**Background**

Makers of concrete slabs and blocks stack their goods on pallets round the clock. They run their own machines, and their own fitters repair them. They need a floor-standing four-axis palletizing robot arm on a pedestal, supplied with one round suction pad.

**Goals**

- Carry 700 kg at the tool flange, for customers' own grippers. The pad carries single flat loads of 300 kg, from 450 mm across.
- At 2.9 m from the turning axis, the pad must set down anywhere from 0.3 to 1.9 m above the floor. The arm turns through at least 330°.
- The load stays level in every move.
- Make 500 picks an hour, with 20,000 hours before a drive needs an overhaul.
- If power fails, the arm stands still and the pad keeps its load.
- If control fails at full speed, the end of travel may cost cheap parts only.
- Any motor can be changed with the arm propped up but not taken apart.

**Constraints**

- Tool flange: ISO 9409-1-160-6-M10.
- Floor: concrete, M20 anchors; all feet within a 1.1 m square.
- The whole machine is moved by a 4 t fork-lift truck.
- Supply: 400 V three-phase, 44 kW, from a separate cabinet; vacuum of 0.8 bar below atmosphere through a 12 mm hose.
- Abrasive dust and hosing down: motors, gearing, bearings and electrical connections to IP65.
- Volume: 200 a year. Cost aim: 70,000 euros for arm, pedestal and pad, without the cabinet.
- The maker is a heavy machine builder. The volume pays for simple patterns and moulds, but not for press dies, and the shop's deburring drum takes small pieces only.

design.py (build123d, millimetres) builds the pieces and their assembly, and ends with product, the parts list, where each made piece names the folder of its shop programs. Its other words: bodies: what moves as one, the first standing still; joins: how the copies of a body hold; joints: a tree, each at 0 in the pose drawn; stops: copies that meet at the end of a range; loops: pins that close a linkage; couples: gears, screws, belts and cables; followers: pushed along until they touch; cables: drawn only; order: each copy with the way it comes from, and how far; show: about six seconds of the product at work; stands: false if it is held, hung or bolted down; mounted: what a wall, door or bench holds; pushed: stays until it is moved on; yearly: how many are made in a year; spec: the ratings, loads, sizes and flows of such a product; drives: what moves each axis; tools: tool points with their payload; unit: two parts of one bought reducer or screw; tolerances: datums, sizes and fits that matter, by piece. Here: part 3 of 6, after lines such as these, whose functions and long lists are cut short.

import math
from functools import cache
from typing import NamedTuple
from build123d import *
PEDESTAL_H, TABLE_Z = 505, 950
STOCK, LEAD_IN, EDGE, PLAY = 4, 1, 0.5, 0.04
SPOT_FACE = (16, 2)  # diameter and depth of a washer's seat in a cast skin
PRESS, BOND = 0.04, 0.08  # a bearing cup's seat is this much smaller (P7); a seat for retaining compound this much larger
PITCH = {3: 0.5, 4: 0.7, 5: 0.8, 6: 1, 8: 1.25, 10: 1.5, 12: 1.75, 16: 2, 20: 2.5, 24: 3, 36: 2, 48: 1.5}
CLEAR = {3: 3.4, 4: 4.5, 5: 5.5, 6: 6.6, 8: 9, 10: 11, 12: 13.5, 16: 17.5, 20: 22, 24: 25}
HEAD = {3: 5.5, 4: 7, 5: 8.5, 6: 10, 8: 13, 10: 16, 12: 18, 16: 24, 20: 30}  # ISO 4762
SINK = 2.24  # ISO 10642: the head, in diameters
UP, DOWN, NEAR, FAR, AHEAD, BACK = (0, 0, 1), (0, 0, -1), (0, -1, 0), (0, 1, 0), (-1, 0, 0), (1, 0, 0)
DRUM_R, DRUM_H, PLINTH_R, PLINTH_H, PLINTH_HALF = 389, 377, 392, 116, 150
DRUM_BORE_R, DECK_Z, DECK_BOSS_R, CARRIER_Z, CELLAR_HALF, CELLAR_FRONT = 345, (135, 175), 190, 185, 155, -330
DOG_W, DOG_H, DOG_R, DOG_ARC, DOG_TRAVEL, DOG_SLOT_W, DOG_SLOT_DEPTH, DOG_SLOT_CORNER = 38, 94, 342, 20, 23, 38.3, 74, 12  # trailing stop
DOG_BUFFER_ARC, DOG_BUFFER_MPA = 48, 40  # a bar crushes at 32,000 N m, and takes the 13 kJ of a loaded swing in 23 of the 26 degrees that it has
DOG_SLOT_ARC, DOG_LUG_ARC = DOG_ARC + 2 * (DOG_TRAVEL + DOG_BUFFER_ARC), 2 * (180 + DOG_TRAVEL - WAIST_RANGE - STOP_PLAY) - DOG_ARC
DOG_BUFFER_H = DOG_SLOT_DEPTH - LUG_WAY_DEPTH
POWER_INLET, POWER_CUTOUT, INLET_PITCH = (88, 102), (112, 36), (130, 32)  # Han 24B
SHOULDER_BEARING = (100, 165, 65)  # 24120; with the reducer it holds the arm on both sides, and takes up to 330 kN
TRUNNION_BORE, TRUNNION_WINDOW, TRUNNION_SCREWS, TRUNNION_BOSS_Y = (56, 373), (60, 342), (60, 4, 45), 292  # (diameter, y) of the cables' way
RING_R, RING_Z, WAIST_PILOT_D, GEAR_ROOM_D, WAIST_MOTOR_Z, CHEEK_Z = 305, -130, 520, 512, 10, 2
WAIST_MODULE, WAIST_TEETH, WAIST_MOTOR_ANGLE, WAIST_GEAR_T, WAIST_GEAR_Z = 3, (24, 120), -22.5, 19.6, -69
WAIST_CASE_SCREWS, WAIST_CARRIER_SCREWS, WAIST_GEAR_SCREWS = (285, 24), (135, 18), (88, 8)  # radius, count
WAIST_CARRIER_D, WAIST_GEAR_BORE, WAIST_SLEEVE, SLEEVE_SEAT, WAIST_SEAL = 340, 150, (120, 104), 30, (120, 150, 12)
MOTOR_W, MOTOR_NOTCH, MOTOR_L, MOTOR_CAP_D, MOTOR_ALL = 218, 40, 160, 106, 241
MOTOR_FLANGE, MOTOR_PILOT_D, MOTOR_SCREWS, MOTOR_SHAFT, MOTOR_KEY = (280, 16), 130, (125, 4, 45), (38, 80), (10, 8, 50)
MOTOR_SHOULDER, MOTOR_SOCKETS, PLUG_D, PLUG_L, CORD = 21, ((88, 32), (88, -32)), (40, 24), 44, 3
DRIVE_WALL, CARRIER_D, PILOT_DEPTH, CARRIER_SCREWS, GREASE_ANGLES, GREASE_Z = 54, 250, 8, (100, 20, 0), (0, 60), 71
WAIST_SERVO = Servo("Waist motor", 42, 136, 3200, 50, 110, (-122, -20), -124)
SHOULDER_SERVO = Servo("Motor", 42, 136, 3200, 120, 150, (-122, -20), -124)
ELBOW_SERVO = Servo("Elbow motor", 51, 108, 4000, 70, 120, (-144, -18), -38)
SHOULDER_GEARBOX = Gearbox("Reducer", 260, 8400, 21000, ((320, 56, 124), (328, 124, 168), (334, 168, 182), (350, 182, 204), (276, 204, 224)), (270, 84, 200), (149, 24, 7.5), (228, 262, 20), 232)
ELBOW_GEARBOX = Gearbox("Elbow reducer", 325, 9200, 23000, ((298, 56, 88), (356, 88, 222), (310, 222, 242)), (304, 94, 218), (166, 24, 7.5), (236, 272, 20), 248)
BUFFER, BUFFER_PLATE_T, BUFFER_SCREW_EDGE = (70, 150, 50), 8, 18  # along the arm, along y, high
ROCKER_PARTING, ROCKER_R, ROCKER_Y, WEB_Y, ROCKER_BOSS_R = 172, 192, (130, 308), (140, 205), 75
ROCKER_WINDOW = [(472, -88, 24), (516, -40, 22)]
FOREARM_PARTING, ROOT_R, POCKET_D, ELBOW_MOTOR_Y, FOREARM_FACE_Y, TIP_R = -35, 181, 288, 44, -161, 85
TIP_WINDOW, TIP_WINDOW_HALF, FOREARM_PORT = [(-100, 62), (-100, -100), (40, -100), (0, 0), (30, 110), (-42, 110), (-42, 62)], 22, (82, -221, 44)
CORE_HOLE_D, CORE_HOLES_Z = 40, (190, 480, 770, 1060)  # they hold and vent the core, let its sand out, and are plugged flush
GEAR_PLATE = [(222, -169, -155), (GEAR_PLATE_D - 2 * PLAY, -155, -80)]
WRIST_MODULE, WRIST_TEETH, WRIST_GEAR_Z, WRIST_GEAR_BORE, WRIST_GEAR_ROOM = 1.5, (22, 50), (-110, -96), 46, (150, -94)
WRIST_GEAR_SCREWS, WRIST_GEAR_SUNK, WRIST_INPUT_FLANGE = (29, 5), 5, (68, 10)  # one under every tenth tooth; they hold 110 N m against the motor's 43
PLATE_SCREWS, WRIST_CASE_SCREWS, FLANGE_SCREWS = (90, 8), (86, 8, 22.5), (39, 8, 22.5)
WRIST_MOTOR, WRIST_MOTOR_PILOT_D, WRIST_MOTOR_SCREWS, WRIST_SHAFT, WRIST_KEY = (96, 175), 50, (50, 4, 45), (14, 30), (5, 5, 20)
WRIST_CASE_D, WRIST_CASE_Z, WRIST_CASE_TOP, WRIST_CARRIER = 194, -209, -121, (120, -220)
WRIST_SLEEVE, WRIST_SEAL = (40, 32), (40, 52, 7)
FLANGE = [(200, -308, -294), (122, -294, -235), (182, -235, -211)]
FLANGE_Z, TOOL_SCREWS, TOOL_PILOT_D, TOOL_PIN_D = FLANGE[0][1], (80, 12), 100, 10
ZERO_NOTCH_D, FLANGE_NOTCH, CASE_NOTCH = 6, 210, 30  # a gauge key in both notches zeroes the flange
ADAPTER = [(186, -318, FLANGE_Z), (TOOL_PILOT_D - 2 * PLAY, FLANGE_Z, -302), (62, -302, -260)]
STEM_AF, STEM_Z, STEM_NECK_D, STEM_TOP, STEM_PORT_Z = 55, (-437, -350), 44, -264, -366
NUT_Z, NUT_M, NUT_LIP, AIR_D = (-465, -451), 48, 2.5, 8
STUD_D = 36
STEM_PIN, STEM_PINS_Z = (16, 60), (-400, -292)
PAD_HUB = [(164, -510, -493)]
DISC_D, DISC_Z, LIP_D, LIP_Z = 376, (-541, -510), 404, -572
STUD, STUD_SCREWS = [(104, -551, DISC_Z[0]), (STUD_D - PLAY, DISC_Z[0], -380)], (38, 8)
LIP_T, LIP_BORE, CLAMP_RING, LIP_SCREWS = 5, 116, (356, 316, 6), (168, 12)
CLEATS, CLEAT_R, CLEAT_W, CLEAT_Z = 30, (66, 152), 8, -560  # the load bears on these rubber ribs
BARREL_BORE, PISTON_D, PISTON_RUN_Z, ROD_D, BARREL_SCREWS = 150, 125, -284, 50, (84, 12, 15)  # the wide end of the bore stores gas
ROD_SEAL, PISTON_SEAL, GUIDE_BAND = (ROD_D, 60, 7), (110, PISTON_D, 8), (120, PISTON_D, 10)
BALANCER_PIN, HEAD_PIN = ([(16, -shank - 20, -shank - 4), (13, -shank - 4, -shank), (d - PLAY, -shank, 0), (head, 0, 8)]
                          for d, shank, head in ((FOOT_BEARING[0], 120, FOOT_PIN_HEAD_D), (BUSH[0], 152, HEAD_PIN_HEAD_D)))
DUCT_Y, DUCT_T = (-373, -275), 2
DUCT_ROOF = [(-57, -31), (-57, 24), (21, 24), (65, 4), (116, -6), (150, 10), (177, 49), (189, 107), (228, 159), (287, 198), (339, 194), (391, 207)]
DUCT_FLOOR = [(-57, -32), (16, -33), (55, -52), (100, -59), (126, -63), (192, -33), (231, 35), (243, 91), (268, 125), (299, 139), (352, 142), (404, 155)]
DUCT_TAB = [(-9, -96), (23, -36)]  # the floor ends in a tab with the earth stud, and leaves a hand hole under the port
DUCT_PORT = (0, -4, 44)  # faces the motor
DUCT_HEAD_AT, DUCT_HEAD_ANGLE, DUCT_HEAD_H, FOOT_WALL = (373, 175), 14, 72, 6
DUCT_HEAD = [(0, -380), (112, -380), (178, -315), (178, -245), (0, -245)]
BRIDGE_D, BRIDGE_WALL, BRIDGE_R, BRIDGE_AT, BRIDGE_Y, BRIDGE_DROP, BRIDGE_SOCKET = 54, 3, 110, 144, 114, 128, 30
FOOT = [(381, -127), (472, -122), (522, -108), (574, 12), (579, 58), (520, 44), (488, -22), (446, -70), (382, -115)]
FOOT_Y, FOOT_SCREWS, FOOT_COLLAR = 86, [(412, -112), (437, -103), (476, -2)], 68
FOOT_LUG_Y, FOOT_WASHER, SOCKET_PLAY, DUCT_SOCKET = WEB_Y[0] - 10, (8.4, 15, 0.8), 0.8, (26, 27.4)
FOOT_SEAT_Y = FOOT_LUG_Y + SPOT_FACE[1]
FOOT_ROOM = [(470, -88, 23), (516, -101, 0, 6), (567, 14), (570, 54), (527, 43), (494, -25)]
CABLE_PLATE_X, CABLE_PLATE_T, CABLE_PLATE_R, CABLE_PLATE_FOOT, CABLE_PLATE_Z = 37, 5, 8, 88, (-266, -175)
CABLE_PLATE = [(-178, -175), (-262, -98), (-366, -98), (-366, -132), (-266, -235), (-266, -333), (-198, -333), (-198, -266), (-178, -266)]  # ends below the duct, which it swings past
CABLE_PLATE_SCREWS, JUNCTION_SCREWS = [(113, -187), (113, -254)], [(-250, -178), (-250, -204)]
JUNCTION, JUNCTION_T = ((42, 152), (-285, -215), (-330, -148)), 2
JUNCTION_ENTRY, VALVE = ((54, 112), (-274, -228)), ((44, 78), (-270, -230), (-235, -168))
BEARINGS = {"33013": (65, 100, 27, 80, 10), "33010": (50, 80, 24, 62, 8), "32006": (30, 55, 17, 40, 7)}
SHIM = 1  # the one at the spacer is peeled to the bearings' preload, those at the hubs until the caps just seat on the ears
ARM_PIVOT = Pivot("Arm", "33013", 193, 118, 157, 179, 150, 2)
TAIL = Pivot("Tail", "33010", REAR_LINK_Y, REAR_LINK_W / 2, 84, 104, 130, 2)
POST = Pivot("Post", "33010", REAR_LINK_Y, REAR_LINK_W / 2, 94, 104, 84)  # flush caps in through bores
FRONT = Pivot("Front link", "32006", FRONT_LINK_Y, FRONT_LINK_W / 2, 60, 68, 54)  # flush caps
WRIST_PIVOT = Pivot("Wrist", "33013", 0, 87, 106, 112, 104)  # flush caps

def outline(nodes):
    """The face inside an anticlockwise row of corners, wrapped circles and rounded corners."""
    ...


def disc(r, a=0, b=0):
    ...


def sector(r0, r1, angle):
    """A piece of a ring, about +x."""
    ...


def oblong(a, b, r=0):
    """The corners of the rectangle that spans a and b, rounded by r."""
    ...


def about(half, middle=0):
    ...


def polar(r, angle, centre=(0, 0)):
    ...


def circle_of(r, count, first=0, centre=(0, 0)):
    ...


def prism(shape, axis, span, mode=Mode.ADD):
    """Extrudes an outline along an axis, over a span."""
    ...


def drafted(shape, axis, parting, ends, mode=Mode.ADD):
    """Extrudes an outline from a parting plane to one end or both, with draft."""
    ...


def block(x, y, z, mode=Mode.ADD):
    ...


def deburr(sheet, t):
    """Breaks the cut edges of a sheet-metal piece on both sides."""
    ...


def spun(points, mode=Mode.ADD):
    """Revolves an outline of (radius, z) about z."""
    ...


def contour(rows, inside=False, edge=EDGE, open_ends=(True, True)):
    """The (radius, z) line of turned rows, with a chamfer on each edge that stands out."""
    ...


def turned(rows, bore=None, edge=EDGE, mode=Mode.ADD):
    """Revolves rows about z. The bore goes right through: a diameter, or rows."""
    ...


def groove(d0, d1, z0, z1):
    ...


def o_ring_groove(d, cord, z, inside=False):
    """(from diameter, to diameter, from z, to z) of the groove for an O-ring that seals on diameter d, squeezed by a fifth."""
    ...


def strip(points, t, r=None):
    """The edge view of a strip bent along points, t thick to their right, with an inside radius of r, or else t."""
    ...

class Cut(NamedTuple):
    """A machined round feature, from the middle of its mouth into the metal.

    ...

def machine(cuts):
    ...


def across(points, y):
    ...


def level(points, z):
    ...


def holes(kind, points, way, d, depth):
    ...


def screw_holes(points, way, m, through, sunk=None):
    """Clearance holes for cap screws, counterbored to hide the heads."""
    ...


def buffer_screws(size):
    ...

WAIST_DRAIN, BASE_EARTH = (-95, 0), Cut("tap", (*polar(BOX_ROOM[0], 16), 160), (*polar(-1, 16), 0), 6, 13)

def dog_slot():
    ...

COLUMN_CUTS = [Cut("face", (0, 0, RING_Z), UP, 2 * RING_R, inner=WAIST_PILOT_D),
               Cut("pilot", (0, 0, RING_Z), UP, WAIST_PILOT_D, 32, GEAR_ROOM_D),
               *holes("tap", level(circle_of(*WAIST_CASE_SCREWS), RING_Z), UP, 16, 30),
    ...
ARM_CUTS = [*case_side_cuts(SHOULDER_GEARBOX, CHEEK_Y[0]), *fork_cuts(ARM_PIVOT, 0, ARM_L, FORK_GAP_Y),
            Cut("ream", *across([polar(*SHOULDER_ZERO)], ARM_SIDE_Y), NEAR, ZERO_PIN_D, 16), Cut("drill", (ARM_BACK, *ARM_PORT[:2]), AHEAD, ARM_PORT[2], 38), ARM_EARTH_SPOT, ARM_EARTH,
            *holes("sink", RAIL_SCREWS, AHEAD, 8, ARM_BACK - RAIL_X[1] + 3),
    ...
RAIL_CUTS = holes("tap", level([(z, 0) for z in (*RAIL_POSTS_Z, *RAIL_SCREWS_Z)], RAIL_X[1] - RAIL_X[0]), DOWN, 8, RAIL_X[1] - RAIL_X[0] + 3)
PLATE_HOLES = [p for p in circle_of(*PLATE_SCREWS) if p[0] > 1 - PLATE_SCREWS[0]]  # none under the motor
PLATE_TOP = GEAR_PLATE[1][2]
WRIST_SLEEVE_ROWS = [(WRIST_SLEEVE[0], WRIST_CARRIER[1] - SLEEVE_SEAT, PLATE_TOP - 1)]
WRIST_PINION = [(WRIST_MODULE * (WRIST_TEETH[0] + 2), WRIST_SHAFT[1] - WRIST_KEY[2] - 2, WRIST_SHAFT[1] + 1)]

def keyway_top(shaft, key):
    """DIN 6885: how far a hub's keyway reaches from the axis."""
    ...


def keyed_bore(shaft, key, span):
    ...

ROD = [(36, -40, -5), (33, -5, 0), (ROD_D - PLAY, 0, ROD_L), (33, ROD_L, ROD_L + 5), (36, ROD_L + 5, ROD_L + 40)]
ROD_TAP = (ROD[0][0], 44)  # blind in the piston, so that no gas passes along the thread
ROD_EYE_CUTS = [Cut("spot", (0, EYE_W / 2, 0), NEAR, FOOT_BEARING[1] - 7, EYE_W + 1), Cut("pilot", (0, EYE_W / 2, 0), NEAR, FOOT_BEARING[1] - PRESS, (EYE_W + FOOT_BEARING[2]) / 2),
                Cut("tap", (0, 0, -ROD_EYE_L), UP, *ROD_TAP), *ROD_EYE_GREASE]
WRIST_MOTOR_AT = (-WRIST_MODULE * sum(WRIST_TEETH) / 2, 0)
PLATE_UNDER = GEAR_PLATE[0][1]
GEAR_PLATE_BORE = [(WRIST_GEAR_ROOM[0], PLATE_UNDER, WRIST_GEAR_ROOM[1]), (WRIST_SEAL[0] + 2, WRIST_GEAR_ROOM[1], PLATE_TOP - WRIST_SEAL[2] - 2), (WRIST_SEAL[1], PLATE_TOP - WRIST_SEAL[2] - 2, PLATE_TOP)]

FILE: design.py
GEAR_PLATE_CUTS = [Cut("bore", (*WRIST_MOTOR_AT, PLATE_TOP), DOWN, WRIST_MOTOR_PILOT_D, 8, 40), Cut("spot", (*WRIST_MOTOR_AT, PLATE_TOP), DOWN, 40, PLATE_TOP - WRIST_GEAR_ROOM[1] + 1),
                   *holes("tap", level(circle_of(*WRIST_MOTOR_SCREWS, WRIST_MOTOR_AT), PLATE_TOP), DOWN, 6, 8),
                   *screw_holes(level(PLATE_HOLES, PLATE_UNDER), UP, 10, PLATE_TOP - PLATE_UNDER, 17), *holes("tap", level(circle_of(*WRIST_CASE_SCREWS), PLATE_UNDER), UP, 10, 19)]
FLANGE_PILOT_Z, FLANGE_ROOM_Z, FLANGE_SCREW_Z = FLANGE_Z + 7, ADAPTER[-1][2] + 2, WRIST_CARRIER[1] - 32
FLANGE_BORE = [(TOOL_PILOT_D, FLANGE_Z, FLANGE_PILOT_Z), (TOOL_PILOT_D - 2, FLANGE_PILOT_Z, FLANGE_ROOM_Z), (WRIST_SLEEVE[1], FLANGE_ROOM_Z, WRIST_SLEEVE_ROWS[0][1]),
               (WRIST_SLEEVE[0] + BOND, WRIST_SLEEVE_ROWS[0][1], WRIST_CARRIER[1]), (*WRIST_CARRIER, FLANGE[-1][2])]
TOOL_PIN, TOOL_HOLES = (TOOL_SCREWS[0], 0, FLANGE_Z), circle_of(*TOOL_SCREWS)[1:]
FLANGE_CUTS = [*screw_holes(level(circle_of(*FLANGE_SCREWS), FLANGE_ROOM_Z), UP, 10, WRIST_CARRIER[1] - FLANGE_ROOM_Z, FLANGE_SCREW_Z - FLANGE_ROOM_Z),
               *holes("tap", level(TOOL_HOLES, FLANGE_Z), UP, 10, 18), Cut("ream", TOOL_PIN, UP, TOOL_PIN_D, 16)]
FLANGE_ZERO = Cut("spot", (*polar(FLANGE[2][0] / 2, FLANGE_NOTCH), FLANGE[2][2]), DOWN, ZERO_NOTCH_D, FLANGE[2][2] - FLANGE[2][1] + 1)
STUD_PIN_HOLE, ADAPTER_PIN_HOLE = (Cut("ream", (0, -d / 2, z), FAR, STEM_PIN[0], d + 2) for d, z in zip((STUD_D, ADAPTER[-1][0]), STEM_PINS_Z))
ADAPTER_BORE = [(STEM_NECK_D, ADAPTER[0][1], STEM_TOP), (30, STEM_TOP, ADAPTER[-1][2])]
ADAPTER_CUTS = [*holes("sink", level(TOOL_HOLES, ADAPTER[0][1]), UP, 10, 12), Cut("ream", TOOL_PIN, DOWN, TOOL_PIN_D, 12), ADAPTER_PIN_HOLE]
STEM_END = NUT_Z[0] + NUT_LIP
STEM = [(NUT_M, STEM_END, NUT_Z[1]), (STEM_NECK_D, NUT_Z[1], STEM_Z[0]), (STEM_AF + 10, *STEM_Z), (STEM_NECK_D - PLAY, STEM_Z[1], STEM_TOP)]
STEM_BORE = [(STUD_D + 1.6 * CORD, STEM_END, STEM_END + 1.2 * CORD), (STUD_D, STEM_END + 1.2 * CORD, STUD[1][2]), (AIR_D, STUD[1][2], STEM_TOP)]
STEM_PORT = (0, STEM_AF / 2, STEM_PORT_Z)  # for a vacuum gauge
STEM_CUTS = [Cut("tap", (0, 0, STEM_TOP), DOWN, 12, 13), *(Cut("ream", (0, -d / 2, z), FAR, STEM_PIN[0], d + 2) for d, z in zip((STEM_AF, STEM_NECK_D), STEM_PINS_Z)),
             Cut("tap", STEM_PORT, NEAR, 20, 14)]
STEM_PIN_ROWS = [(STEM_PIN[0] + PRESS, *about(STEM_PIN[1] / 2))]
STEM_PIN_CUTS = [Cut("drill", (STEM_PIN[0] / 2 + 1, 0, 0), AHEAD, AIR_D, STEM_PIN[0] + 2)]  # in line with the air way
NUT_BORE = [(STUD_D + 0.4, NUT_Z[0], STEM_END), (NUT_M, STEM_END, NUT_Z[1])]
STUD_CUTS = [*holes("sink", level(circle_of(*STUD_SCREWS), STUD[0][1]), UP, 10, 12), STUD_PIN_HOLE]
DISC_CUTS = [Cut("pilot", (0, 0, DISC_Z[1]), DOWN, STUD_D, DISC_Z[1] - DISC_Z[0] + 0.3), *holes("tap", level(circle_of(*STUD_SCREWS), DISC_Z[0]), UP, 10, 22.5),
             *holes("tap", level(circle_of(*LIP_SCREWS), DISC_Z[0]), UP, 6, 16)]
CLAMP_RING_CUTS = holes("sink", level(circle_of(*LIP_SCREWS), 0), UP, 6, CLAMP_RING[2] + 1)
LIP = [(LIP_BORE / 2, DISC_Z[0]), (LIP_BORE / 2, DISC_Z[0] - LIP_T), (CLAMP_RING[0] / 2 + 4, DISC_Z[0] - LIP_T, 0, 2), (LIP_D / 2 - 3, LIP_Z), (LIP_D / 2, LIP_Z), (DISC_D / 2 - 2, DISC_Z[0])]


def make_gear_plate():
    with BuildPart() as plate:
        turned(GEAR_PLATE, GEAR_PLATE_BORE)
        machine(GEAR_PLATE_CUTS)
    return plate.part


def make_tool_flange():
    with BuildPart() as flange:
        turned(FLANGE, FLANGE_BORE)
        machine([*FLANGE_CUTS, FLANGE_ZERO])
    return flange.part


def make_tool_adapter():
    with BuildPart() as adapter:
        turned(ADAPTER, ADAPTER_BORE, LEAD_IN)
        machine(ADAPTER_CUTS)
    return adapter.part


def hexagon(af):
    return circle_of(af / math.sqrt(3), 6)


def make_pad_stem():
    with BuildPart() as stem:
        turned(STEM, STEM_BORE)
        prism(hexagon(STEM_AF), "z", (STEM_END, STEM_TOP), Mode.INTERSECT)
        machine(STEM_CUTS)
    return stem.part


def make_stem_pin():
    with BuildPart() as pin:
        turned(STEM_PIN_ROWS, edge=LEAD_IN)
        machine(STEM_PIN_CUTS)
    return pin.part


def make_stem_nut():
    """A gland nut: it keeps the stud's O-ring in the stem."""
    with BuildPart() as nut:
        turned([(STEM_AF + 10, *NUT_Z)], NUT_BORE, 0)
        prism(hexagon(STEM_AF), "z", NUT_Z, Mode.INTERSECT)
    return nut.part


def make_pad_stud():
    with BuildPart() as stud:
        turned(STUD, AIR_D)
        machine(STUD_CUTS)
    return stud.part


def make_pad_hub():
    with BuildPart() as hub:
        turned(PAD_HUB, STUD_D, 2)
    return hub.part


def make_pad_disc():
    with BuildPart() as plate:
        spun([(0, DISC_Z[0]), *contour([(DISC_D, *DISC_Z)], edge=2, open_ends=(False, True)), (0, DISC_Z[1])])
        machine(DISC_CUTS)
    return plate.part


def make_suction_cup():
    with BuildPart() as lip:
        spun(LIP)
        cleat = drafted(oblong(CLEAT_R, about(CLEAT_W / 2), 3), "z", DISC_Z[0] - LIP_T, [CLEAT_Z], Mode.PRIVATE)
        with PolarLocations(0, CLEATS):
            add(cleat)
        machine(holes("spot", level(circle_of(*LIP_SCREWS), DISC_Z[0]), DOWN, CLEAR[6], LIP_T))
    return lip.part


def make_clamp_ring():
    with BuildPart() as ring:
        with BuildSketch():
            Circle(CLAMP_RING[0] / 2)
            Circle(CLAMP_RING[1] / 2, mode=Mode.SUBTRACT)
        extrude(amount=CLAMP_RING[2])
        machine(CLAMP_RING_CUTS)
    return ring.part


# ======== Cable bridge over the elbow

DUCT_SIDE = DUCT_FLOOR + DUCT_ROOF[::-1]
DUCT_INSIDE = (DUCT_Y[0] + DUCT_T, DUCT_Y[1] - DUCT_T)
DUCT_FLOOR_LINE = (DUCT_TAB + DUCT_FLOOR[2:])[::-1]
TAB_END, TAB_ROOT = (Vector(x, sum(DUCT_Y) / 2, z) for x, z in DUCT_TAB)
DUCT_EARTH = Cut("drill", tuple((TAB_END + TAB_ROOT) / 2), tuple((TAB_ROOT - TAB_END).cross(Vector(FAR)).normalized()), CLEAR[6], DUCT_T + 1)
HEAD_FRAME = Pos(DUCT_HEAD_AT[0], 0, DUCT_HEAD_AT[1]) * Rot(0, -DUCT_HEAD_ANGLE, 0)
BRIDGE_START = DUCT_HEAD[-1][1] - BRIDGE_SOCKET
FOOT_LIE = Rot(0, 45, 0)  # from the rocker's axes to the foot's own, whose x runs from toe to collar
FOOT_SEATS = [Cut("spot", (x, y, z), FAR, SPOT_FACE[0], FOOT_SEAT_Y - y) for (x, z), y in zip(FOOT_SCREWS, (FOOT_Y, FOOT_Y, FOOT_LUG_Y))]
FOOT_HOLES = holes("drill", across(FOOT_SCREWS, FOOT_SEAT_Y), FAR, CLEAR[8], WEB_Y[0] - FOOT_SEAT_Y + 1)
FOOT_CUTS = [cut._replace(at=tuple((FOOT_LIE * Pos(cut.at)).position)) for cut in FOOT_SEATS + FOOT_HOLES]


def make_duct_outer_side():
    with BuildPart() as side:
        prism(DUCT_SIDE, "z", (0, DUCT_T))
        deburr(side, DUCT_T)
    return side.part


def make_duct_inner_side():
    with BuildPart() as side:
        prism(DUCT_SIDE, "z", (0, DUCT_T))
        prism(disc(DUCT_PORT[2] / 2, *DUCT_PORT[:2]), "z", (0, DUCT_T), Mode.SUBTRACT)
        deburr(side, DUCT_T)
    return side.part


def make_duct_roof():
    with BuildPart() as roof:
        prism(strip(DUCT_ROOF, DUCT_T), "y", DUCT_INSIDE)
        deburr(roof, DUCT_T)
    return roof.part


def make_duct_floor():
    with BuildPart() as floor:
        prism(strip(DUCT_FLOOR_LINE, DUCT_T), "y", DUCT_INSIDE)
        deburr(floor, DUCT_T)
        machine([DUCT_EARTH])
    return floor.part


def duct_head_skin():
    with BuildPart() as head:
        drafted(DUCT_HEAD, "z", 0, about(DUCT_HEAD_H / 2))
    return head.part


def make_duct_head():
    with BuildPart() as head:
        add(duct_head_skin())
        block((0, DUCT_SOCKET[0]), (DUCT_Y[0] - 1, DUCT_Y[1]), about(DUCT_SOCKET[1]), Mode.SUBTRACT)
        prism([(0, DUCT_INSIDE[0]), (109, DUCT_INSIDE[0]), (169, -314), (169, BRIDGE_START - 4), (110, BRIDGE_START - 4), (110, -251), (34, -251), (34, DUCT_INSIDE[1]), (0, DUCT_INSIDE[1])],
              "z", about(DUCT_SOCKET[1] - DUCT_T), Mode.SUBTRACT)
        prism(disc(BRIDGE_D / 2 + SOCKET_PLAY, BRIDGE_AT), "y", (BRIDGE_START, 0), Mode.SUBTRACT)
        prism(disc(BRIDGE_D / 2 - BRIDGE_WALL, BRIDGE_AT), "y", (BRIDGE_START - 10, 0), Mode.SUBTRACT)
    return head.part


def make_bridge_tube():
    with BuildPart() as tube:
        with BuildLine():
            FilletPolyline((BRIDGE_AT, BRIDGE_START, 0), (BRIDGE_AT, BRIDGE_Y, 0), (BRIDGE_AT, BRIDGE_Y, -BRIDGE_DROP - BRIDGE_SOCKET), radius=BRIDGE_R)
        with BuildSketch(Plane((BRIDGE_AT, BRIDGE_START, 0), x_dir=AHEAD, z_dir=FAR)):
            Circle(BRIDGE_D / 2)
            Circle(BRIDGE_D / 2 - BRIDGE_WALL, mode=Mode.SUBTRACT)
        sweep()
    return tube.part


def bridge_foot_body():
    floor = -BRIDGE_DROP - BRIDGE_SOCKET
    with BuildPart() as collar:
        prism(oblong(about(FOOT_COLLAR / 2, BRIDGE_AT), about(FOOT_COLLAR / 2, BRIDGE_Y), 6), "z", (floor - 8 - FOOT_WALL, -BRIDGE_DROP))
    with BuildPart() as socket:
        prism(disc(BRIDGE_D / 2 + SOCKET_PLAY, BRIDGE_AT, BRIDGE_Y), "z", (floor, 0))
        prism(disc(BRIDGE_D / 2 - BRIDGE_WALL - 1, BRIDGE_AT, BRIDGE_Y), "z", (floor - 8, 0))
    with BuildPart() as foot:
        prism(FOOT, "y", (FOOT_Y, WEB_Y[0]))
        prism([(*FOOT_SCREWS[2], 12), (505, -8, 18)], "y", (FOOT_LUG_Y, WEB_Y[0]))
        add(collar.part.moved(HEAD_FRAME))
        prism(FOOT_ROOM, "y", (FOOT_Y + FOOT_WALL, WEB_Y[0] - FOOT_WALL), Mode.SUBTRACT)
        prism(ROCKER_WINDOW, "y", (FOOT_Y + FOOT_WALL, WEB_Y[0]), Mode.SUBTRACT)
        add(socket.part.moved(HEAD_FRAME), mode=Mode.SUBTRACT)
    return foot.part.moved(FOOT_LIE)


def make_bridge_foot():
    with BuildPart() as foot:
        add(bridge_foot_body())
        machine(FOOT_CUTS)
    return foot.part


def make_cable_plate():
    with BuildPart() as plate:
        prism(CABLE_PLATE, "x", (CABLE_PLATE_X, CABLE_PLATE_X + CABLE_PLATE_T))
        bend = [(CABLE_PLATE_X, CABLE_PLATE[0][0]), (CABLE_PLATE_X, FOREARM_FACE_Y), (CABLE_PLATE_X + CABLE_PLATE_FOOT, FOREARM_FACE_Y)]
        prism(strip(bend, CABLE_PLATE_T, CABLE_PLATE_R), "z", CABLE_PLATE_Z)
        machine([Cut("spot", (FOREARM_PORT[0], FOREARM_FACE_Y, FOREARM_PORT[1]), NEAR, FOREARM_PORT[2], CABLE_PLATE_T),
                 *holes("spot", across(CABLE_PLATE_SCREWS, FOREARM_FACE_Y), NEAR, CLEAR[8], CABLE_PLATE_T),
                 *holes("spot", [(CABLE_PLATE_X, y, z) for y, z in JUNCTION_SCREWS], BACK, CLEAR[6], CABLE_PLATE_T)])
    return plate.part


def make_junction_box():
    (x0, x1), (face, rim), (z0, z1) = JUNCTION
    bend = 2 * JUNCTION_T + 1
    with BuildPart() as box:
        prism(strip([(x1, rim), (x1, face), (x0, face), (x0, rim)], JUNCTION_T), "z", (z0 + bend, z1 - bend))
        prism(strip([(rim, z0), (face, z0), (face, z1), (rim, z1)], JUNCTION_T), "x", (x0 + bend, x1 - bend))
        prism(oblong(*JUNCTION_ENTRY, 10), "z", (z1 - JUNCTION_T, z1), Mode.SUBTRACT)
        machine(holes("spot", [(x0, y, z) for y, z in JUNCTION_SCREWS], BACK, CLEAR[6], JUNCTION_T))
    return box.part


# ======== Bought parts. Screws, bearings, seals and eyes have their catalogue sizes.

def hex_socket(af, span):
    prism(hexagon(af), "z", span, Mode.SUBTRACT)


@cache
def standard(name):
    """A screw, pin, standoff or O-ring, by its catalogue name."""
    kind, size = name.split()
    d, length = (float(n) for n in size.lstrip("M").split("x"))
    with BuildPart() as part:
        if kind == "ORING":
            Torus((d + length) / 2, length / 2)
        elif kind == "ISO2338":
            turned([(d, 0, length)], edge=d / 10)
        elif kind == "STANDOFF":
            turned([(4.2, 0, length)], d, 0)
        else:
            spun([(0, -length), *contour([(d, -length, 0)], open_ends=(True, False)), (0, 0)])
        if kind == "ISO4762":
            spun([(0, 0), *contour([(HEAD[d], 0, d)], edge=d / 10, open_ends=(False, True)), (0, d)])
            hex_socket(0.85 * d, (0.45 * d, d))
        elif kind == "ISO7380":
            spun([(0, 0), (0.92 * d, 0), (0.92 * d, 0.15 * d), (0.45 * d, 0.55 * d), (0, 0.55 * d)])
            hex_socket(0.6 * d, (0.2 * d, d))
        elif kind == "ISO10642":
            spun([(0, -SINK * d / 2), (SINK * d / 2, 0), (0, 0)])
            hex_socket(0.6 * d, (-0.4 * d, 0))
        elif kind == "ISO4017":
            prism(hexagon(1.5 * d), "z", (0, 0.625 * d))
        elif kind == "ISO4026":
            hex_socket(d / 2, (-0.4 * d, 0))
    return part.part


def ring(bore, outside, width):
    with BuildPart() as part:
        turned([(outside, 0, width)], bore, 0)
    return part.part


def lip_seal(bore, outside, width):
    """DIN 3760 A, open towards -z."""
    with BuildPart() as seal:
        turned([(outside, 0, width)], bore, 0)
        groove(bore + 4, outside - 4, 0, width - 2)
    return seal.part


def u_cup(bore, outside, width):
    """A seal for a groove of these sizes, open towards -z, with its lips as they stand free."""
    lip = (outside - bore) / 16
    return lip_seal(bore - lip, outside + lip, width)


def pivot_seal(number):
    _, outside, _, hub, width = BEARINGS[number]
    return lip_seal(hub - PLAY, outside, width)


def pivot_shim(number):
    return ring(BEARINGS[number][0] + 0.2, BEARINGS[number][3] - 2, SHIM)


def bearing_ring(number, cone):
    """The cone or the cup of a taper roller bearing; the cone's back face is at z = 0."""
    bore, outside, width, hub, *_ = BEARINGS[number]
    track = (hub + outside - 10) / 4
    with BuildPart() as part:
        if cone:
            spun([(bore / 2, -width), (track - 2, -width), (track + 1, 0), (bore / 2, 0)])
        else:
            spun([(track - 2 + PLAY, -width), (outside / 2, -width), (outside / 2, 0), (track + 1 + PLAY, 0)])
    return part.part


def roller_ring(size, inner):
    """A ring of a two-row roller bearing; the inner one includes the rollers."""
    bore, outside, width = size
    track = (bore + outside) / 4 + PLAY * (not inner)
    race = [(track, 0), (track + 5, width / 2), (track, width)]
    with BuildPart() as part:
        spun([(bore / 2, 0), *race, (bore / 2, width)] if inner else [*race[::-1], (outside / 2, 0), (outside / 2, width)])
    return part.part


def key(shaft, size):
    """DIN 6885 B, in its place near the end of a motor's shaft."""
    with BuildPart() as part:
        top = keyway_top(shaft, size) - 0.2
        block((top - size[1], top), about(size[0] / 2), (shaft[1] - 1 - size[2], shaft[1] - 1))
    return part.part


def notched_square(width, notch):
    return [tuple(Vector(*p).rotate(Axis.Z, turn))[:2] for turn in (0, 90, 180, 270)
            for p in ((width / 2, width / 2 - notch), (width / 2 - notch, width / 2 - notch), (width / 2 - notch, width / 2))]


BRAKE_Z, BRAKE_T, RESOLVER, WRIST_BRAKE_Z, WRIST_RESOLVER_Z = -154, 28, (21, 80, 30), -140, -169


def motor_stator(servo):
    with BuildPart() as motor:
        half = MOTOR_W / 2
        prism((disc(MOTOR_FLANGE[0] / 2) & outline(oblong(about(half), about(half)))).face(), "z", (-MOTOR_FLANGE[1], 0))
        prism(notched_square(MOTOR_W, MOTOR_NOTCH), "z", (-MOTOR_L, 0))
        prism(oblong(about(56), about(56), 14), "z", (-MOTOR_L - 12, -MOTOR_L))
        prism(disc(MOTOR_CAP_D / 2), "z", (-MOTOR_ALL, -MOTOR_L))
        prism([(-56, 58), (56, 58), (half - MOTOR_NOTCH, 84), (half - MOTOR_NOTCH, half), (MOTOR_NOTCH - half, half), (MOTOR_NOTCH - half, 84)], "z", (8 - MOTOR_ALL, -MOTOR_L))  # terminal box
        prism(disc(MOTOR_PILOT_D / 2 - PLAY / 2), "z", (0, 10))
        groove(*o_ring_groove(MOTOR_PILOT_D, CORD, 5))
        for at, d in zip(MOTOR_SOCKETS, PLUG_D):
            prism(disc(d / 2 - 4, *at), "z", (-MOTOR_L - 12, -MOTOR_L))
        turned([(80, -220, -180), (45.1, -180, BRAKE_Z), (150, BRAKE_Z, servo.stack[0] - 2), (144, servo.stack[0] - 2, -16), (45.1, -16, 10)], edge=0, mode=Mode.SUBTRACT)
        machine(holes("spot", level(circle_of(*MOTOR_SCREWS), 0), DOWN, CLEAR[12], MOTOR_FLANGE[1]))
    return motor.part


ROTOR_TAPS = [Cut("tap", (0, 0, MOTOR_SHAFT[1]), DOWN, 12, 28)]
WRIST_ROTOR_TAPS = [Cut("tap", (0, 0, WRIST_SHAFT[1]), DOWN, 5, 12)]
WRIST_SOCKETS = [(side * 20, -92) for side in (1, -1)]


def motor_rotor(servo):
    with BuildPart() as rotor:
        turned([(20, -216, -181), (45, -181, servo.stack[0]), (142, *servo.stack), (45, servo.stack[1], MOTOR_SHOULDER), (MOTOR_SHAFT[0], MOTOR_SHOULDER, MOTOR_SHAFT[1])], edge=0)
        groove(45, servo.brake_d + 2, BRAKE_Z, servo.hollow_to)
        add(key(MOTOR_SHAFT, MOTOR_KEY), mode=Mode.SUBTRACT)
        machine(ROTOR_TAPS)
    return rotor.part


def motor_brake(servo):
    return ring(47, servo.brake_d, BRAKE_T)


def make_wrist_motor_stator():
    width, length = WRIST_MOTOR
    with BuildPart() as motor:
        prism(oblong(about(width / 2), about(width / 2), 12), "z", (-10, 0))
        prism(notched_square(width, 20), "z", (-length, 0))
        prism(disc(WRIST_MOTOR_PILOT_D / 2 - PLAY / 2), "z", (0, 7))
        groove(*o_ring_groove(WRIST_MOTOR_PILOT_D, CORD, 4))
        for at in WRIST_SOCKETS:
            prism(disc(PLUG_D[1] / 2 - 4, *at), "x", (0, width / 2 + 12))
        turned([(52, WRIST_RESOLVER_Z, -145), (18.1, -145, WRIST_BRAKE_Z), (70, WRIST_BRAKE_Z, -115), (62, -115, -14), (18.1, -14, 7)], edge=0, mode=Mode.SUBTRACT)
        machine(holes("spot", level(circle_of(*WRIST_MOTOR_SCREWS), 0), DOWN, CLEAR[6], 10))
    return motor.part


def make_wrist_motor_rotor():
    with BuildPart() as rotor:
        turned([(18, -167, -109), (60, -109, -18), (18, -18, WRIST_PINION[0][1]), (WRIST_SHAFT[0], WRIST_PINION[0][1], WRIST_SHAFT[1])], edge=0)
        add(key(WRIST_SHAFT, WRIST_KEY), mode=Mode.SUBTRACT)
        machine(WRIST_ROTOR_TAPS)
    return rotor.part


def plug(d, angled=False):
    """A keyed round plug over its socket; an angled one leads its cable out along x."""
    with BuildPart() as part:
        turned([(d, 0, 20), (d - 4, 20, PLUG_L)], edge=LEAD_IN)
        if angled:
            prism(disc(0.3 * d, 0, PLUG_L - 14), "x", (0, PLUG_L - 14))
        prism(disc(d / 2 - 4), "z", (0, 13), Mode.SUBTRACT)
    return part.part


CARRIER_TAPS = holes("tap", level(circle_of(*CARRIER_SCREWS), DRIVE_WALL - PILOT_DEPTH), UP, 16, 25)
REDUCER_SEAL, CASE_SCREW_GRIP, INPUT_GEAR_D, CARRIER_RING_D, NOSE_BEARING_Z = (CARRIER_D - 2 * PLAY, 270, 7), 40, 60, 145, 64


def grease_ports(box):
    return [Cut("tap", (*polar(box.case[0][0] / 2, angle), GREASE_Z), (*polar(-1, angle), 0), 12, 15) for angle in GREASE_ANGLES]


def main_bearings_z(box):
    return NOSE_BEARING_Z, box.discs[2] + 4


def main_bearing(box):
    return ring(box.bearing[0] + 0.1, *box.bearing[1:])

def reducer_case(box):
    (z0, z1), (pilot_d, seat, end), nose = main_bearings_z(box), box.case[-1], box.case[0][1]
    with BuildPart() as case:
        turned([*box.case[:-1], (pilot_d - 2 * PLAY, seat, end)])
        turned([(REDUCER_SEAL[1], 0, z0), (box.bearing[1], z0, box.discs[1]), box.discs, (box.bearing[0] + 12, box.discs[2], z1), (box.bearing[1], z1, end)], edge=0, mode=Mode.SUBTRACT)
        groove(*o_ring_groove(pilot_d, CORD, seat + 5))
        machine([*screw_holes(level(circle_of(*box.screws), nose), UP, 12, seat - nose, seat - nose - CASE_SCREW_GRIP), *grease_ports(box)])
    return case.part


def reducer_carrier(box):
    z0 = main_bearings_z(box)[0]
    with BuildPart() as carrier:
        turned([(CARRIER_D - 2 * PLAY, DRIVE_WALL - PILOT_DEPTH, z0), (box.bearing[0], z0, box.discs[1] - PLAY)], INPUT_GEAR_D + 1)
        groove(*about(1.2 * CORD, CARRIER_RING_D + CORD), 0, DRIVE_WALL - PILOT_DEPTH + 0.8 * CORD)  # seals inside the screws
        machine(CARRIER_TAPS)
    return carrier.part


def cycloid_discs(box):
    """The discs with their cranks, as the room that they sweep."""
    with BuildPart() as discs:
        turned([box.discs], INPUT_GEAR_D + 1)
    return discs.part


def hold_flange(box):
    z1 = main_bearings_z(box)[1] - PLAY
    with BuildPart() as flange:
        turned([(box.bearing[0] + 10, box.discs[2] + PLAY, z1), (box.bearing[0], z1, box.end)], INPUT_GEAR_D + 1)
    return flange.part


def make_reducer_input_gear():
    with BuildPart() as gear:
        turned([(INPUT_GEAR_D, MOTOR_SHOULDER, 120)], edge=LEAD_IN)
        keyed_bore(MOTOR_SHAFT, MOTOR_KEY, (0, MOTOR_SHAFT[1] + 1))
        machine(screw_holes([(0, 0, 120)], DOWN, 12, 40, 20))
    return gear.part


WAIST_CARRIER_Z, WAIST_FLANGE_T, WAIST_TOP = PEDESTAL_H + CARRIER_Z - TABLE_Z, 45, RING_Z + 30
WAIST_BEARING, WAIST_BEARING_Z, WAIST_REDUCER_SEAL = (400.1, 484, 32), (-232, -134), (WAIST_CARRIER_D - 2 * PLAY, 372, 12)
WAIST_CARRIER_TAPS = [*holes("tap", level(circle_of(*WAIST_CARRIER_SCREWS), WAIST_CARRIER_Z), UP, 16, 30), Cut("tap", (*WAIST_DRAIN, WAIST_CARRIER_Z), UP, 12, 16)]
WAIST_INPUT_TAPS = holes("tap", level(circle_of(*WAIST_GEAR_SCREWS), WAIST_GEAR_Z), DOWN, 8, 18)


def make_waist_reducer_case():
    with BuildPart() as case:
        z0, z1 = WAIST_BEARING_Z
        turned([(WAIST_PILOT_D, z0 - 14, RING_Z - WAIST_FLANGE_T), (610, RING_Z - WAIST_FLANGE_T, RING_Z), (WAIST_PILOT_D - 2 * PLAY, RING_Z, WAIST_TOP)], edge=LEAD_IN)
        turned([(WAIST_REDUCER_SEAL[1], z0 - 14, z0 - 1), (WAIST_BEARING[1], z0 - 1, z0 + WAIST_BEARING[2]), (402, z0 + WAIST_BEARING[2], z1), (WAIST_BEARING[1], z1, 0)], edge=0, mode=Mode.SUBTRACT)
        groove(*o_ring_groove(WAIST_PILOT_D, CORD, RING_Z + 12))
        machine(holes("spot", level(circle_of(*WAIST_CASE_SCREWS), RING_Z), DOWN, CLEAR[16], WAIST_FLANGE_T))
    return case.part


def make_waist_reducer_carrier():
    with BuildPart() as carrier:
        z0 = WAIST_BEARING_Z[0]
        turned([(WAIST_CARRIER_D - 2 * PLAY, WAIST_CARRIER_Z, z0), (400, z0, WAIST_TOP)], [(WAIST_SLEEVE[0] + 0.4, WAIST_CARRIER_Z, z0), (220, z0, z0 + 22), (200, z0 + 22, WAIST_TOP)])
        groove(*o_ring_groove(WAIST_SLEEVE[0], CORD, WAIST_CARRIER_Z + 12, True))
        machine(WAIST_CARRIER_TAPS)
    return carrier.part


def make_waist_reducer_input():
    with BuildPart() as shaft:
        z0, z1 = WAIST_BEARING_Z[0] + 0.1, WAIST_BEARING_Z[0] + 21.9  # its ball bearing in the carrier
        turned([(219.9, z0, z1), (199.9, z1, WAIST_GEAR_Z), (WAIST_GEAR_BORE - PLAY, WAIST_GEAR_Z, WAIST_GEAR_Z + 14)], WAIST_SLEEVE[0] + 8)
        machine(WAIST_INPUT_TAPS)
    return shaft.part


WRIST_CARRIER_TAPS = holes("tap", level(circle_of(*FLANGE_SCREWS), WRIST_CARRIER[1]), UP, 10, 21)
WRIST_INPUT_TAPS = holes("tap", level(circle_of(*WRIST_GEAR_SCREWS), WRIST_GEAR_Z[0]), DOWN, 4, WRIST_INPUT_FLANGE[1])
WRIST_GREASE_PORTS = [Cut("tap", (*polar(WRIST_CASE_D / 2, angle), PLATE_UNDER - 14), (*polar(-1, angle), 0), 12, 15) for angle in (0, 45)]
WRIST_BEARING, WRIST_REDUCER_SEAL = (100.1, 140, 25), (WRIST_CARRIER[0] - PLAY, 140, 7)  # two 32920; 700 kg in a full swing tilt them with 3,100 N m, or 38 kN on each
WRIST_BEARING_Z = (WRIST_CASE_Z + WRIST_REDUCER_SEAL[2], WRIST_CASE_TOP - WRIST_BEARING[2])


def make_wrist_reducer_case():
    with BuildPart() as case:
        turned([(WRIST_CASE_D, WRIST_CASE_Z, PLATE_UNDER), (WRIST_GEAR_ROOM[0] - PLAY, PLATE_UNDER, WRIST_CASE_TOP)], WRIST_CARRIER[0] + 2)
        for span in ((WRIST_CASE_Z, WRIST_BEARING_Z[0] + WRIST_BEARING[2]), (WRIST_BEARING_Z[1], WRIST_CASE_TOP)):
            prism(disc(WRIST_BEARING[1] / 2), "z", span, Mode.SUBTRACT)
        groove(*o_ring_groove(WRIST_GEAR_ROOM[0], CORD, PLATE_UNDER + PILOT_DEPTH / 2))
        machine([*screw_holes(level(circle_of(*WRIST_CASE_SCREWS), WRIST_CASE_Z), UP, 10, PLATE_UNDER - WRIST_CASE_Z), *WRIST_GREASE_PORTS,
                 Cut("spot", (*polar(WRIST_CASE_D / 2, CASE_NOTCH), WRIST_CASE_Z), UP, ZERO_NOTCH_D, 2 * ZERO_NOTCH_D)])
    return case.part


def make_wrist_reducer_carrier():
    with BuildPart() as carrier:
        shoulder = WRIST_BEARING_Z[0] - PLAY
        turned([(WRIST_CARRIER[0] - PLAY, WRIST_CARRIER[1], shoulder), (WRIST_BEARING[0] - 0.1, shoulder, WRIST_CASE_TOP)],
               [(WRIST_SLEEVE[0] + 0.4, WRIST_CARRIER[1], WRIST_CASE_Z), (65, WRIST_CASE_Z, WRIST_CASE_Z + 7), (60, WRIST_CASE_Z + 7, WRIST_CASE_TOP)])
        groove(*o_ring_groove(WRIST_SLEEVE[0], CORD, WRIST_CARRIER[1] + 5, True))
        machine(WRIST_CARRIER_TAPS)
    return carrier.part


def make_wrist_reducer_input():
    with BuildPart() as shaft:
        z0, z1 = WRIST_CASE_Z + 0.1, WRIST_CASE_Z + 6.9  # its ball bearing in the carrier
        (flange_d, flange_t), seat = WRIST_INPUT_FLANGE, WRIST_GEAR_Z[0]
        turned([(64.9, z0, z1), (59.9, z1, seat - flange_t), (flange_d, seat - flange_t, seat), (WRIST_GEAR_BORE - PLAY / 2, seat, seat + PILOT_DEPTH)], WRIST_SLEEVE[0] + 2)
        machine(WRIST_INPUT_TAPS)
    return shaft.part


def make_lifting_eye():
    """DIN 580 M20, for 1,200 kg."""
    with BuildPart() as eye:
        turned([(20, -30, 0), (40, 0, 9)])
        with Locations(Pos(0, 0, 37) * Rot(90, 0, 0)):
            Torus(28, 8)
    return eye.part


def buffer_layer(size, span, hole):
    """A stop buffer's steel plate, or the block that is bonded to it."""
    with BuildPart() as layer:
        prism(oblong(about(size[0] / 2), about(size[1] / 2), 4), "z", span)
        with Locations(buffer_screws(size)):
            Hole(hole / 2, size[2])
    return layer.part


def buffer_plate(size):
    return buffer_layer(size, (0, BUFFER_PLATE_T), CLEAR[10])


def buffer_block(size):
    return buffer_layer(size, (BUFFER_PLATE_T, size[2]), HEAD[10] + 2)


def make_guide_band():
    with BuildPart() as band:
        turned([(PISTON_D - 2 * PLAY, 0, GUIDE_BAND[2])], GUIDE_BAND[0], 0)
        block((-PISTON_D, 1), about(PISTON_D), (0, GUIDE_BAND[2]), Mode.SUBTRACT)
    return band.part


def make_grease_nipple():
    with BuildPart() as nipple:
        turned([(6, -5, 0)], edge=0)
        prism(hexagon(7), "z", (0, 3))
    return nipple.part


def diamond_pin(d, length, pressed):
    """A ground locating pin with a pressed shank. Its head is relieved along x, where it takes up 0.08 towards its round partner."""
    with BuildPart() as pin:
        turned([(d + PRESS, 0, pressed), (d - PLAY, pressed, length)], edge=d / 10)
        for side in (-1, 1):
            block(sorted((side * d / 8, side * d)), about(d), (pressed, length), Mode.SUBTRACT)
    return pin.part


def make_dog_buffer():
    """A bar, cut to the curve of the slot's end."""
    with BuildPart() as buffer:
        prism(dog_slot(), "z", about(DOG_BUFFER_H / 2))
        prism(Rot(0, 0, DOG_SLOT_ARC / 2) * sector(RING_R, DRUM_R, 2 * DOG_BUFFER_ARC), "z", about(DOG_SLOT_DEPTH), Mode.INTERSECT)
    return buffer.part


def transit(shape, span, frame, rim=0):
    """A slit rubber block that grips each cable which passes it along x. A rim keeps it from going through its hole."""
    middle = sum(span) / 2
    with BuildPart() as part:
        room = prism(shape, "x", span).solid()
        if rim:
            prism(Face(shape.outer_wire().offset_2d(rim)), "x", (span[1], span[1] + rim))
        for line in CABLES:
            points = [Plane(frame).to_local_coords(Vector(at)) for _, at, _ in line["through"]]
            for ends in zip(points, points[1:]):
                near, far = sorted(ends, key=lambda p: abs(p.X - middle))
                if (near.X - middle) * (far.X - middle) < 0 and room.is_inside((middle, near.Y, near.Z)):
                    prism(disc(line["d"] / 2, near.Y, near.Z), "x", (span[0], span[1] + rim), Mode.SUBTRACT)
    return part.part


def make_window_liner():
    """A sleeve in the trunnion's window, trimmed to lie under its shank."""
    d, at = TRUNNION_WINDOW
    with BuildPart() as liner:
        prism((disc(d / 2, 0, at) - disc(d / 2 - 2, 0, at)).face(), "x", (TRUNNION_BORE[0] / 2 - 2, SHOULDER_BEARING[0]))
        prism(disc(SHOULDER_BEARING[0] / 2 - EDGE), "z", about(d, at), Mode.INTERSECT)
    return liner.part


def grommet(hole, t):
    """Lines a hole in a sheet that lies between 0 and t."""
    with BuildPart() as part:
        prism(hole, "z", (0, t))
        prism(Face(hole.outer_wire().offset_2d(3)), "z", (t, t + 2))
        prism(Face(hole.outer_wire().offset_2d(-2)), "z", (0, t + 2), Mode.SUBTRACT)
    return part.part


def make_core_plug():
    with BuildPart() as cap:
        turned([(CORE_HOLE_D, 0, 14)])
        prism(disc(CORE_HOLE_D / 2 - 3), "z", (3, 14), Mode.SUBTRACT)
    return cap.part


def make_power_connector():
    with BuildPart() as connector:
        prism(oblong(about(70), about(22), 4), "z", (0, 5))
        prism(oblong(about(POWER_CUTOUT[0] / 2 - 0.5), about(POWER_CUTOUT[1] / 2 - 0.5), 3), "z", (-24, 28))
        prism(oblong(about(POWER_CUTOUT[0] / 2 - 4), about(POWER_CUTOUT[1] / 2 - 4), 2), "z", (12, 28), Mode.SUBTRACT)
        with GridLocations(*INLET_PITCH, 2, 2):
            Hole(CLEAR[4] / 2)
    return connector.part


def bulkhead(outside, bore):
    """A round socket or hose fitting with an M20 x 1.5 shank."""
    with BuildPart() as part:
        turned([(20, -18, 0), (28, 0, 4), (23, 4, outside)], edge=LEAD_IN)
        prism(disc(bore / 2), "z", (6, outside), Mode.SUBTRACT)
    return part.part


def hex_nut(m, af, height):
    with BuildPart() as nut:
        prism(hexagon(af), "z", (0, height))
        Hole(m / 2)
    return nut.part


def harness_clamp(bore, height):
    """A rubber-lined clamp, or a smooth guide, on a post with an M8 stud; the loom runs along x."""
    with BuildPart() as clamp:
        turned([(8, -10, 0), (14, 0, height - bore / 2 - 2)])
        prism(disc(bore / 2 + 5, 0, height), "x", about(10))
        prism(disc(bore / 2, 0, height), "x", about(10), Mode.SUBTRACT)
    return clamp.part


def fitting(thread, d, length, bore=None):
    """A gauge, valve or union on a threaded stem."""
    with BuildPart() as part:
        turned([(thread, -10, 0), (thread + 6, 0, 8), (d, 8, length)], bore)
    return part.part


VALVE_TAPS = holes("tap", [(VALVE[0][0], y, z) for y, z in JUNCTION_SCREWS], BACK, 6, 12)


def make_vacuum_valve():
    with BuildPart() as valve:
        prism(oblong(*VALVE[:2], 3), "z", VALVE[2])
        machine(VALVE_TAPS)
    return valve.part


# ======== The pieces: what they are made of, or bought as

GREY, BLACK, SLATE, PALE, WHITE = "#5a585b paint", "#323032 paint", "#4d4e5c paint", "#c2c6e4 paint", "#e6e4e6 paint"
IRON, S235, S355, C45, CRMO, SHEET = "ductile iron", "mild steel S235", "structural steel S355", "steel C45", "alloy steel 42CrMo4", "steel DC01"
PIECES = {}


def made(material, finish, *names, **more):
    for name in names:
        PIECES[name] = {"folder": name.lower().replace(" ", "_"), "material": material, "finish": finish, **more}


def bought(name, *pieces, **more):
    for piece in pieces:
        PIECES[piece] = {"bought": name, **more}


def thread(d, start, end, male=False, pitch=None):
    return {"male": male, "d": d, "pitch": pitch or PITCH[d], "from": list(start), "to": list(end)}


def axial(d, z0, z1, male=False, pitch=None):
    return thread(d, (0, 0, z0), (0, 0, z1), male, pitch)


def taps(cuts):
    return [thread(c.d, c.at, Vector(c.at) + Vector(c.way) * c.depth) for c in cuts if c.kind == "tap"]


made(S235, WHITE, "Top plate", "Foot plate", "Gusset", "Leg", "Apron")
made(IRON, GREY, "Base", "Column", "Motor cheek", "Lower arm", "Rear link", "Balancer head")
made(IRON, SLATE, "Rocker", "Wrist housing")
made(IRON, BLACK, "Forearm")
made(S355, PALE, "Front link")
made(S235, GREY, "Power panel", "Data panel", "Hood")
made(SHEET, SLATE, "Duct outer side", "Duct inner side", "Duct roof", "Duct floor")
made(SHEET, BLACK, "Junction box")
made(S355, BLACK, "Cable plate")
made(S235, SLATE, "Wrist cover")
made(S235, SLATE, "Bridge tube")
made("cast steel", SLATE, "Duct head", "Bridge foot")  # the welding grade GS200 of EN 10293: with 0.18% carbon at most, its thin walls are welded cold
made("foam", "black rubber", "Panel gasket")  # closed-cell EPDM
made("rubber NBR", "#2c2c2c rubber", "Suction cup")
made("FR4", "green", "Resolver board")
made("case-hardening steel 16MnCr5", "steel", "Waist pinion", "Waist gear", "Wrist pinion", "Wrist gear")
made(S355, "blackened steel", "Waist sleeve", "Wrist sleeve")
made(C45, "blackened steel", "Stop dog")
made(S355, GREY, "Balancer barrel")
made(C45, GREY, "Balancer gland")
made(C45, GREY, "Rod eye", threads=taps(ROD_EYE_CUTS))
made(IRON, "cast iron", "Balancer piston", threads=[axial(ROD_TAP[0], 0, ROD_TAP[1])])
made(CRMO, "chrome", "Balancer rod", threads=[axial(*row, True) for row in (ROD[0], ROD[-1])])
made(CRMO, "blackened steel", "Balancer pin", threads=[axial(*BALANCER_PIN[0], True)])
made(CRMO, "blackened steel", "Balancer head pin", threads=[axial(*HEAD_PIN[0], True)])
made(CRMO, GREY, "Trunnion")
made(C45, SLATE, "Gear plate", "Tool flange")
made(C45, "blackened steel", "Tool adapter")
made(CRMO, "zinc steel", "Pad stem", threads=[axial(*STEM[0], True), *taps(STEM_CUTS)])
made(C45, "zinc steel", "Stem nut", threads=[axial(*NUT_BORE[1])])
made(CRMO, "zinc steel", "Pad stud")
made(CRMO, "blackened steel", "Stem pin")
made("aluminium 6061-T6", "#f4f4f4 paint", "Pad hub")
made("aluminium 6061-T6", "#f4f4f4 paint", "Pad disc", threads=taps(DISC_CUTS))
made("stainless steel 304", "stainless steel", "Clamp ring")
PIECES["Column"]["threads"], PIECES["Lower arm"]["threads"] = taps(COLUMN_CUTS), taps(ARM_CUTS)
PIN_NAMES = {ARM_PIVOT: "Arm", TAIL: "Rear link", POST: "Rear link", FRONT: "Front link", WRIST_PIVOT: "Wrist"}
for joint, pin_name in PIN_NAMES.items():
    made(CRMO, "blackened steel", f"{pin_name} pin")
    made(C45, GREY if joint in (ARM_PIVOT, POST) else SLATE, f"{joint.name} cap")
made(S355, "blackened steel", *(f"{name} spacer" for name in PIN_NAMES.values()))
made(SHEET, GREY, "Arm cap cover")
made(SHEET, SLATE, "Tail cap cover")
made(S235, "zinc steel", "Loom rail", threads=taps(RAIL_CUTS))

WAIST_RATIO, WRIST_RATIO = 48, 48  # of the reducers
SMALL_MOTOR = "AC servo motor 400 V 2 kW, 6.4 N m rated, 19 N m peak, 3500 rpm, with 24 V brake 10 N m, resolver and thermistor"
WAIST_REDUCER = f"hollow cycloidal reducer size 900, {WAIST_RATIO}:1, 8820 N m rated, 22050 N m peak, with taper roller main bearings for 66 kN m of tilt"  # 40 at rest, 57 in a quick lift
WRIST_REDUCER = f"hollow cycloidal reducer size 50, {WRIST_RATIO}:1, 490 N m rated, 1225 N m peak, with taper roller main bearings for 5 kN m of tilt"
SOCKET_THREADS = [thread(d - 8, (*at, -MOTOR_L), (*at, -MOTOR_L - 12), True, 1) for at, d in zip(MOTOR_SOCKETS, PLUG_D)]
for servo, paint, rotor_grams, brake_grams in ((WAIST_SERVO, GREY, 13000, 1700), (SHOULDER_SERVO, GREY, 13000, 3500), (ELBOW_SERVO, BLACK, 8800, 2100)):
    sold_as = f"AC servo motor 400 V, {servo.torque} N m rated in S1, {servo.peak} N m peak at 74 A, {servo.rpm} rpm at most, with 24 V brake {servo.brake} N m, resolver and thermistor"
    bought(sold_as, f"{servo.name} stator", finish=paint, material="steel", grams=25000, threads=SOCKET_THREADS)
    bought(sold_as, f"{servo.name} rotor", finish="steel", material="steel", grams=rotor_grams, threads=taps(ROTOR_TAPS))
    bought(sold_as, f"{servo.name} brake", finish="blackened steel", material="steel", grams=brake_grams)
    bought(sold_as, f"{servo.name} resolver", finish="copper", material="steel", grams=500)
bought(SMALL_MOTOR, "Wrist motor stator", finish=BLACK, material="steel", grams=4800,
       threads=[thread(PLUG_D[1] - 8, (WRIST_MOTOR[0] / 2, *at), (WRIST_MOTOR[0] / 2 + 12, *at), True, 1) for at in WRIST_SOCKETS])
bought(SMALL_MOTOR, "Wrist motor rotor", finish="steel", material="steel", grams=2400, threads=taps(WRIST_ROTOR_TAPS))
bought(SMALL_MOTOR, "Wrist motor brake", finish="blackened steel", material="steel", grams=600)
bought(SMALL_MOTOR, "Wrist motor resolver", finish="copper", material="steel", grams=200)
for gearbox, paint, (case_kg, carrier_kg, discs_kg) in ((SHOULDER_GEARBOX, GREY, (26, 12.5, 35)), (ELBOW_GEARBOX, BLACK, (29, 16, 48))):
    sold_as = f"two-stage cycloidal reducer {gearbox.ratio}:1, {gearbox.rated} N m rated, {gearbox.peak} N m peak, with angular-contact main bearings"
    bought(sold_as, f"{gearbox.name} case", finish=paint, material="steel", grams=1000 * case_kg, threads=taps(grease_ports(gearbox)))
    bought(sold_as, f"{gearbox.name} carrier", finish="steel", material="steel", grams=1000 * carrier_kg, threads=taps(CARRIER_TAPS))
    bought(sold_as, f"{gearbox.name} cycloid discs", finish="blackened steel", material="steel", grams=1000 * discs_kg)
    bought(sold_as, f"{gearbox.name} hold flange", finish="steel", material="steel", grams=10000)
    bought(sold_as, f"{gearbox.name} input gear", finish="steel", material="steel", grams=1500)
    bought(sold_as, f"{gearbox.name} main bearing", finish="chrome", material="steel", grams=2000)
    bought(sold_as, f"{gearbox.name} seal", finish="black rubber", material="rubber NBR", grams=90)
bought(WAIST_REDUCER, "Waist reducer case", finish="blackened steel", material="steel", grams=90000)
bought(WAIST_REDUCER, "Waist reducer carrier", finish="steel", material="steel", grams=96000, threads=taps(WAIST_CARRIER_TAPS))
bought(WAIST_REDUCER, "Waist reducer input", finish="steel", material="steel", grams=19000, threads=taps(WAIST_INPUT_TAPS))
bought(WAIST_REDUCER, "Waist main bearing", finish="chrome", material="steel", grams=10000)
bought(WAIST_REDUCER, "Waist reducer seal", finish="black rubber", material="rubber NBR", grams=250)
bought(WRIST_REDUCER, "Wrist reducer case", finish=SLATE, material="steel", grams=5000, threads=taps(WRIST_GREASE_PORTS))
bought(WRIST_REDUCER, "Wrist reducer carrier", finish="steel", material="steel", grams=4500, threads=taps(WRIST_CARRIER_TAPS))
bought(WRIST_REDUCER, "Wrist reducer input", finish="steel", material="steel", grams=1200, threads=taps(WRIST_INPUT_TAPS))
bought(WRIST_REDUCER, "Wrist main bearing", finish="chrome", material="steel", grams=1100)
bought(WRIST_REDUCER, "Wrist reducer seal", finish="black rubber", material="rubber NBR", grams=40)
for number, grams in (("33013", 780), ("33010", 450), ("32006", 170)):
    bought(f"taper roller bearing {number}", f"Bearing {number} cone", f"Bearing {number} cup", finish="chrome", material="bearing steel 100Cr6", grams=grams / 2)
    bought(f"laminated peel shim {BEARINGS[number][0]}x{BEARINGS[number][3] - 2}, 1.5 thick as sold", f"Bearing {number} shim", finish="steel", material="steel", grams=grams // 60)
    bought("shaft seal DIN 3760 A {3}x{1}x{4}".format(*BEARINGS[number]), f"Bearing {number} seal", finish="black rubber", material="rubber NBR", grams=grams // 20)
bought("sealed spherical roller bearing 24120 C4, 100x165x65", "Shoulder bearing inner ring", "Shoulder bearing outer ring", finish="chrome", material="bearing steel 100Cr6", grams=2700)
bought("sealed spherical roller bearing BS2-2311-2RS, 55x120x49, C 280 kN, C0 280 kN", "Foot bearing inner ring", "Foot bearing outer ring", finish="chrome", material="bearing steel 100Cr6", grams=1350)
for piece, sizes in (("Waist sleeve seal", WAIST_SEAL), ("Wrist sleeve seal", WRIST_SEAL)):
    bought("shaft seal DIN 3760 A {}x{}x{}".format(*sizes), piece, finish="black rubber", material="rubber NBR", grams=sizes[0] // 2)
for piece, size, name in (("Power plug", 0, "power plug 8-pole 630 V 75 A"), ("Angled power plug", 0, "angled power plug 8-pole 630 V 75 A"), ("Wrist power plug", 1, "power plug 8-pole 630 V 20 A"),
                          ("Resolver plug", 1, "signal plug 12-pole"), ("Angled resolver plug", 1, "angled signal plug 12-pole")):
    bought(f"keyed round {name}", piece, finish="#404040 paint", material="zinc", grams=PLUG_D[size] * 4, threads=[axial(PLUG_D[size] - 8, 0, 13, pitch=1)])
bought("parallel key DIN 6885 B 10x8x50", "Motor key", finish="steel", material=C45, grams=31)
bought("parallel key DIN 6885 B 5x5x20", "Wrist motor key", finish="steel", material=C45, grams=4)
bought("hardened washer EN 14399-6, 21x37x4", "Cheek washer", finish="blackened steel", material=C45, grams=23)
bought("serrated lock washer DIN 6798 A 6.4", "Earth lock washer", finish="zinc steel", material="spring steel", grams=0.4)
bought("serrated lock washer DIN 6798 A 8.4", "Foot lock washer", finish="zinc steel", material="spring steel", grams=0.8)
bought("diamond locating pin 20x50", "Base diamond pin", finish="steel", material="steel", grams=85)
bought("diamond locating pin 16x40", "Cheek diamond pin", finish="steel", material="steel", grams=45)
bought("spacer sleeve 6.4x10x3.5", "Panel spacer", finish="zinc steel", material="steel", grams=1)
bought("shaft end washer 13x48x5", "Pinion washer", finish="steel", material=C45, grams=65)
bought("shaft end washer 5.5x20x2", "Wrist pinion washer", finish="steel", material=C45, grams=5)
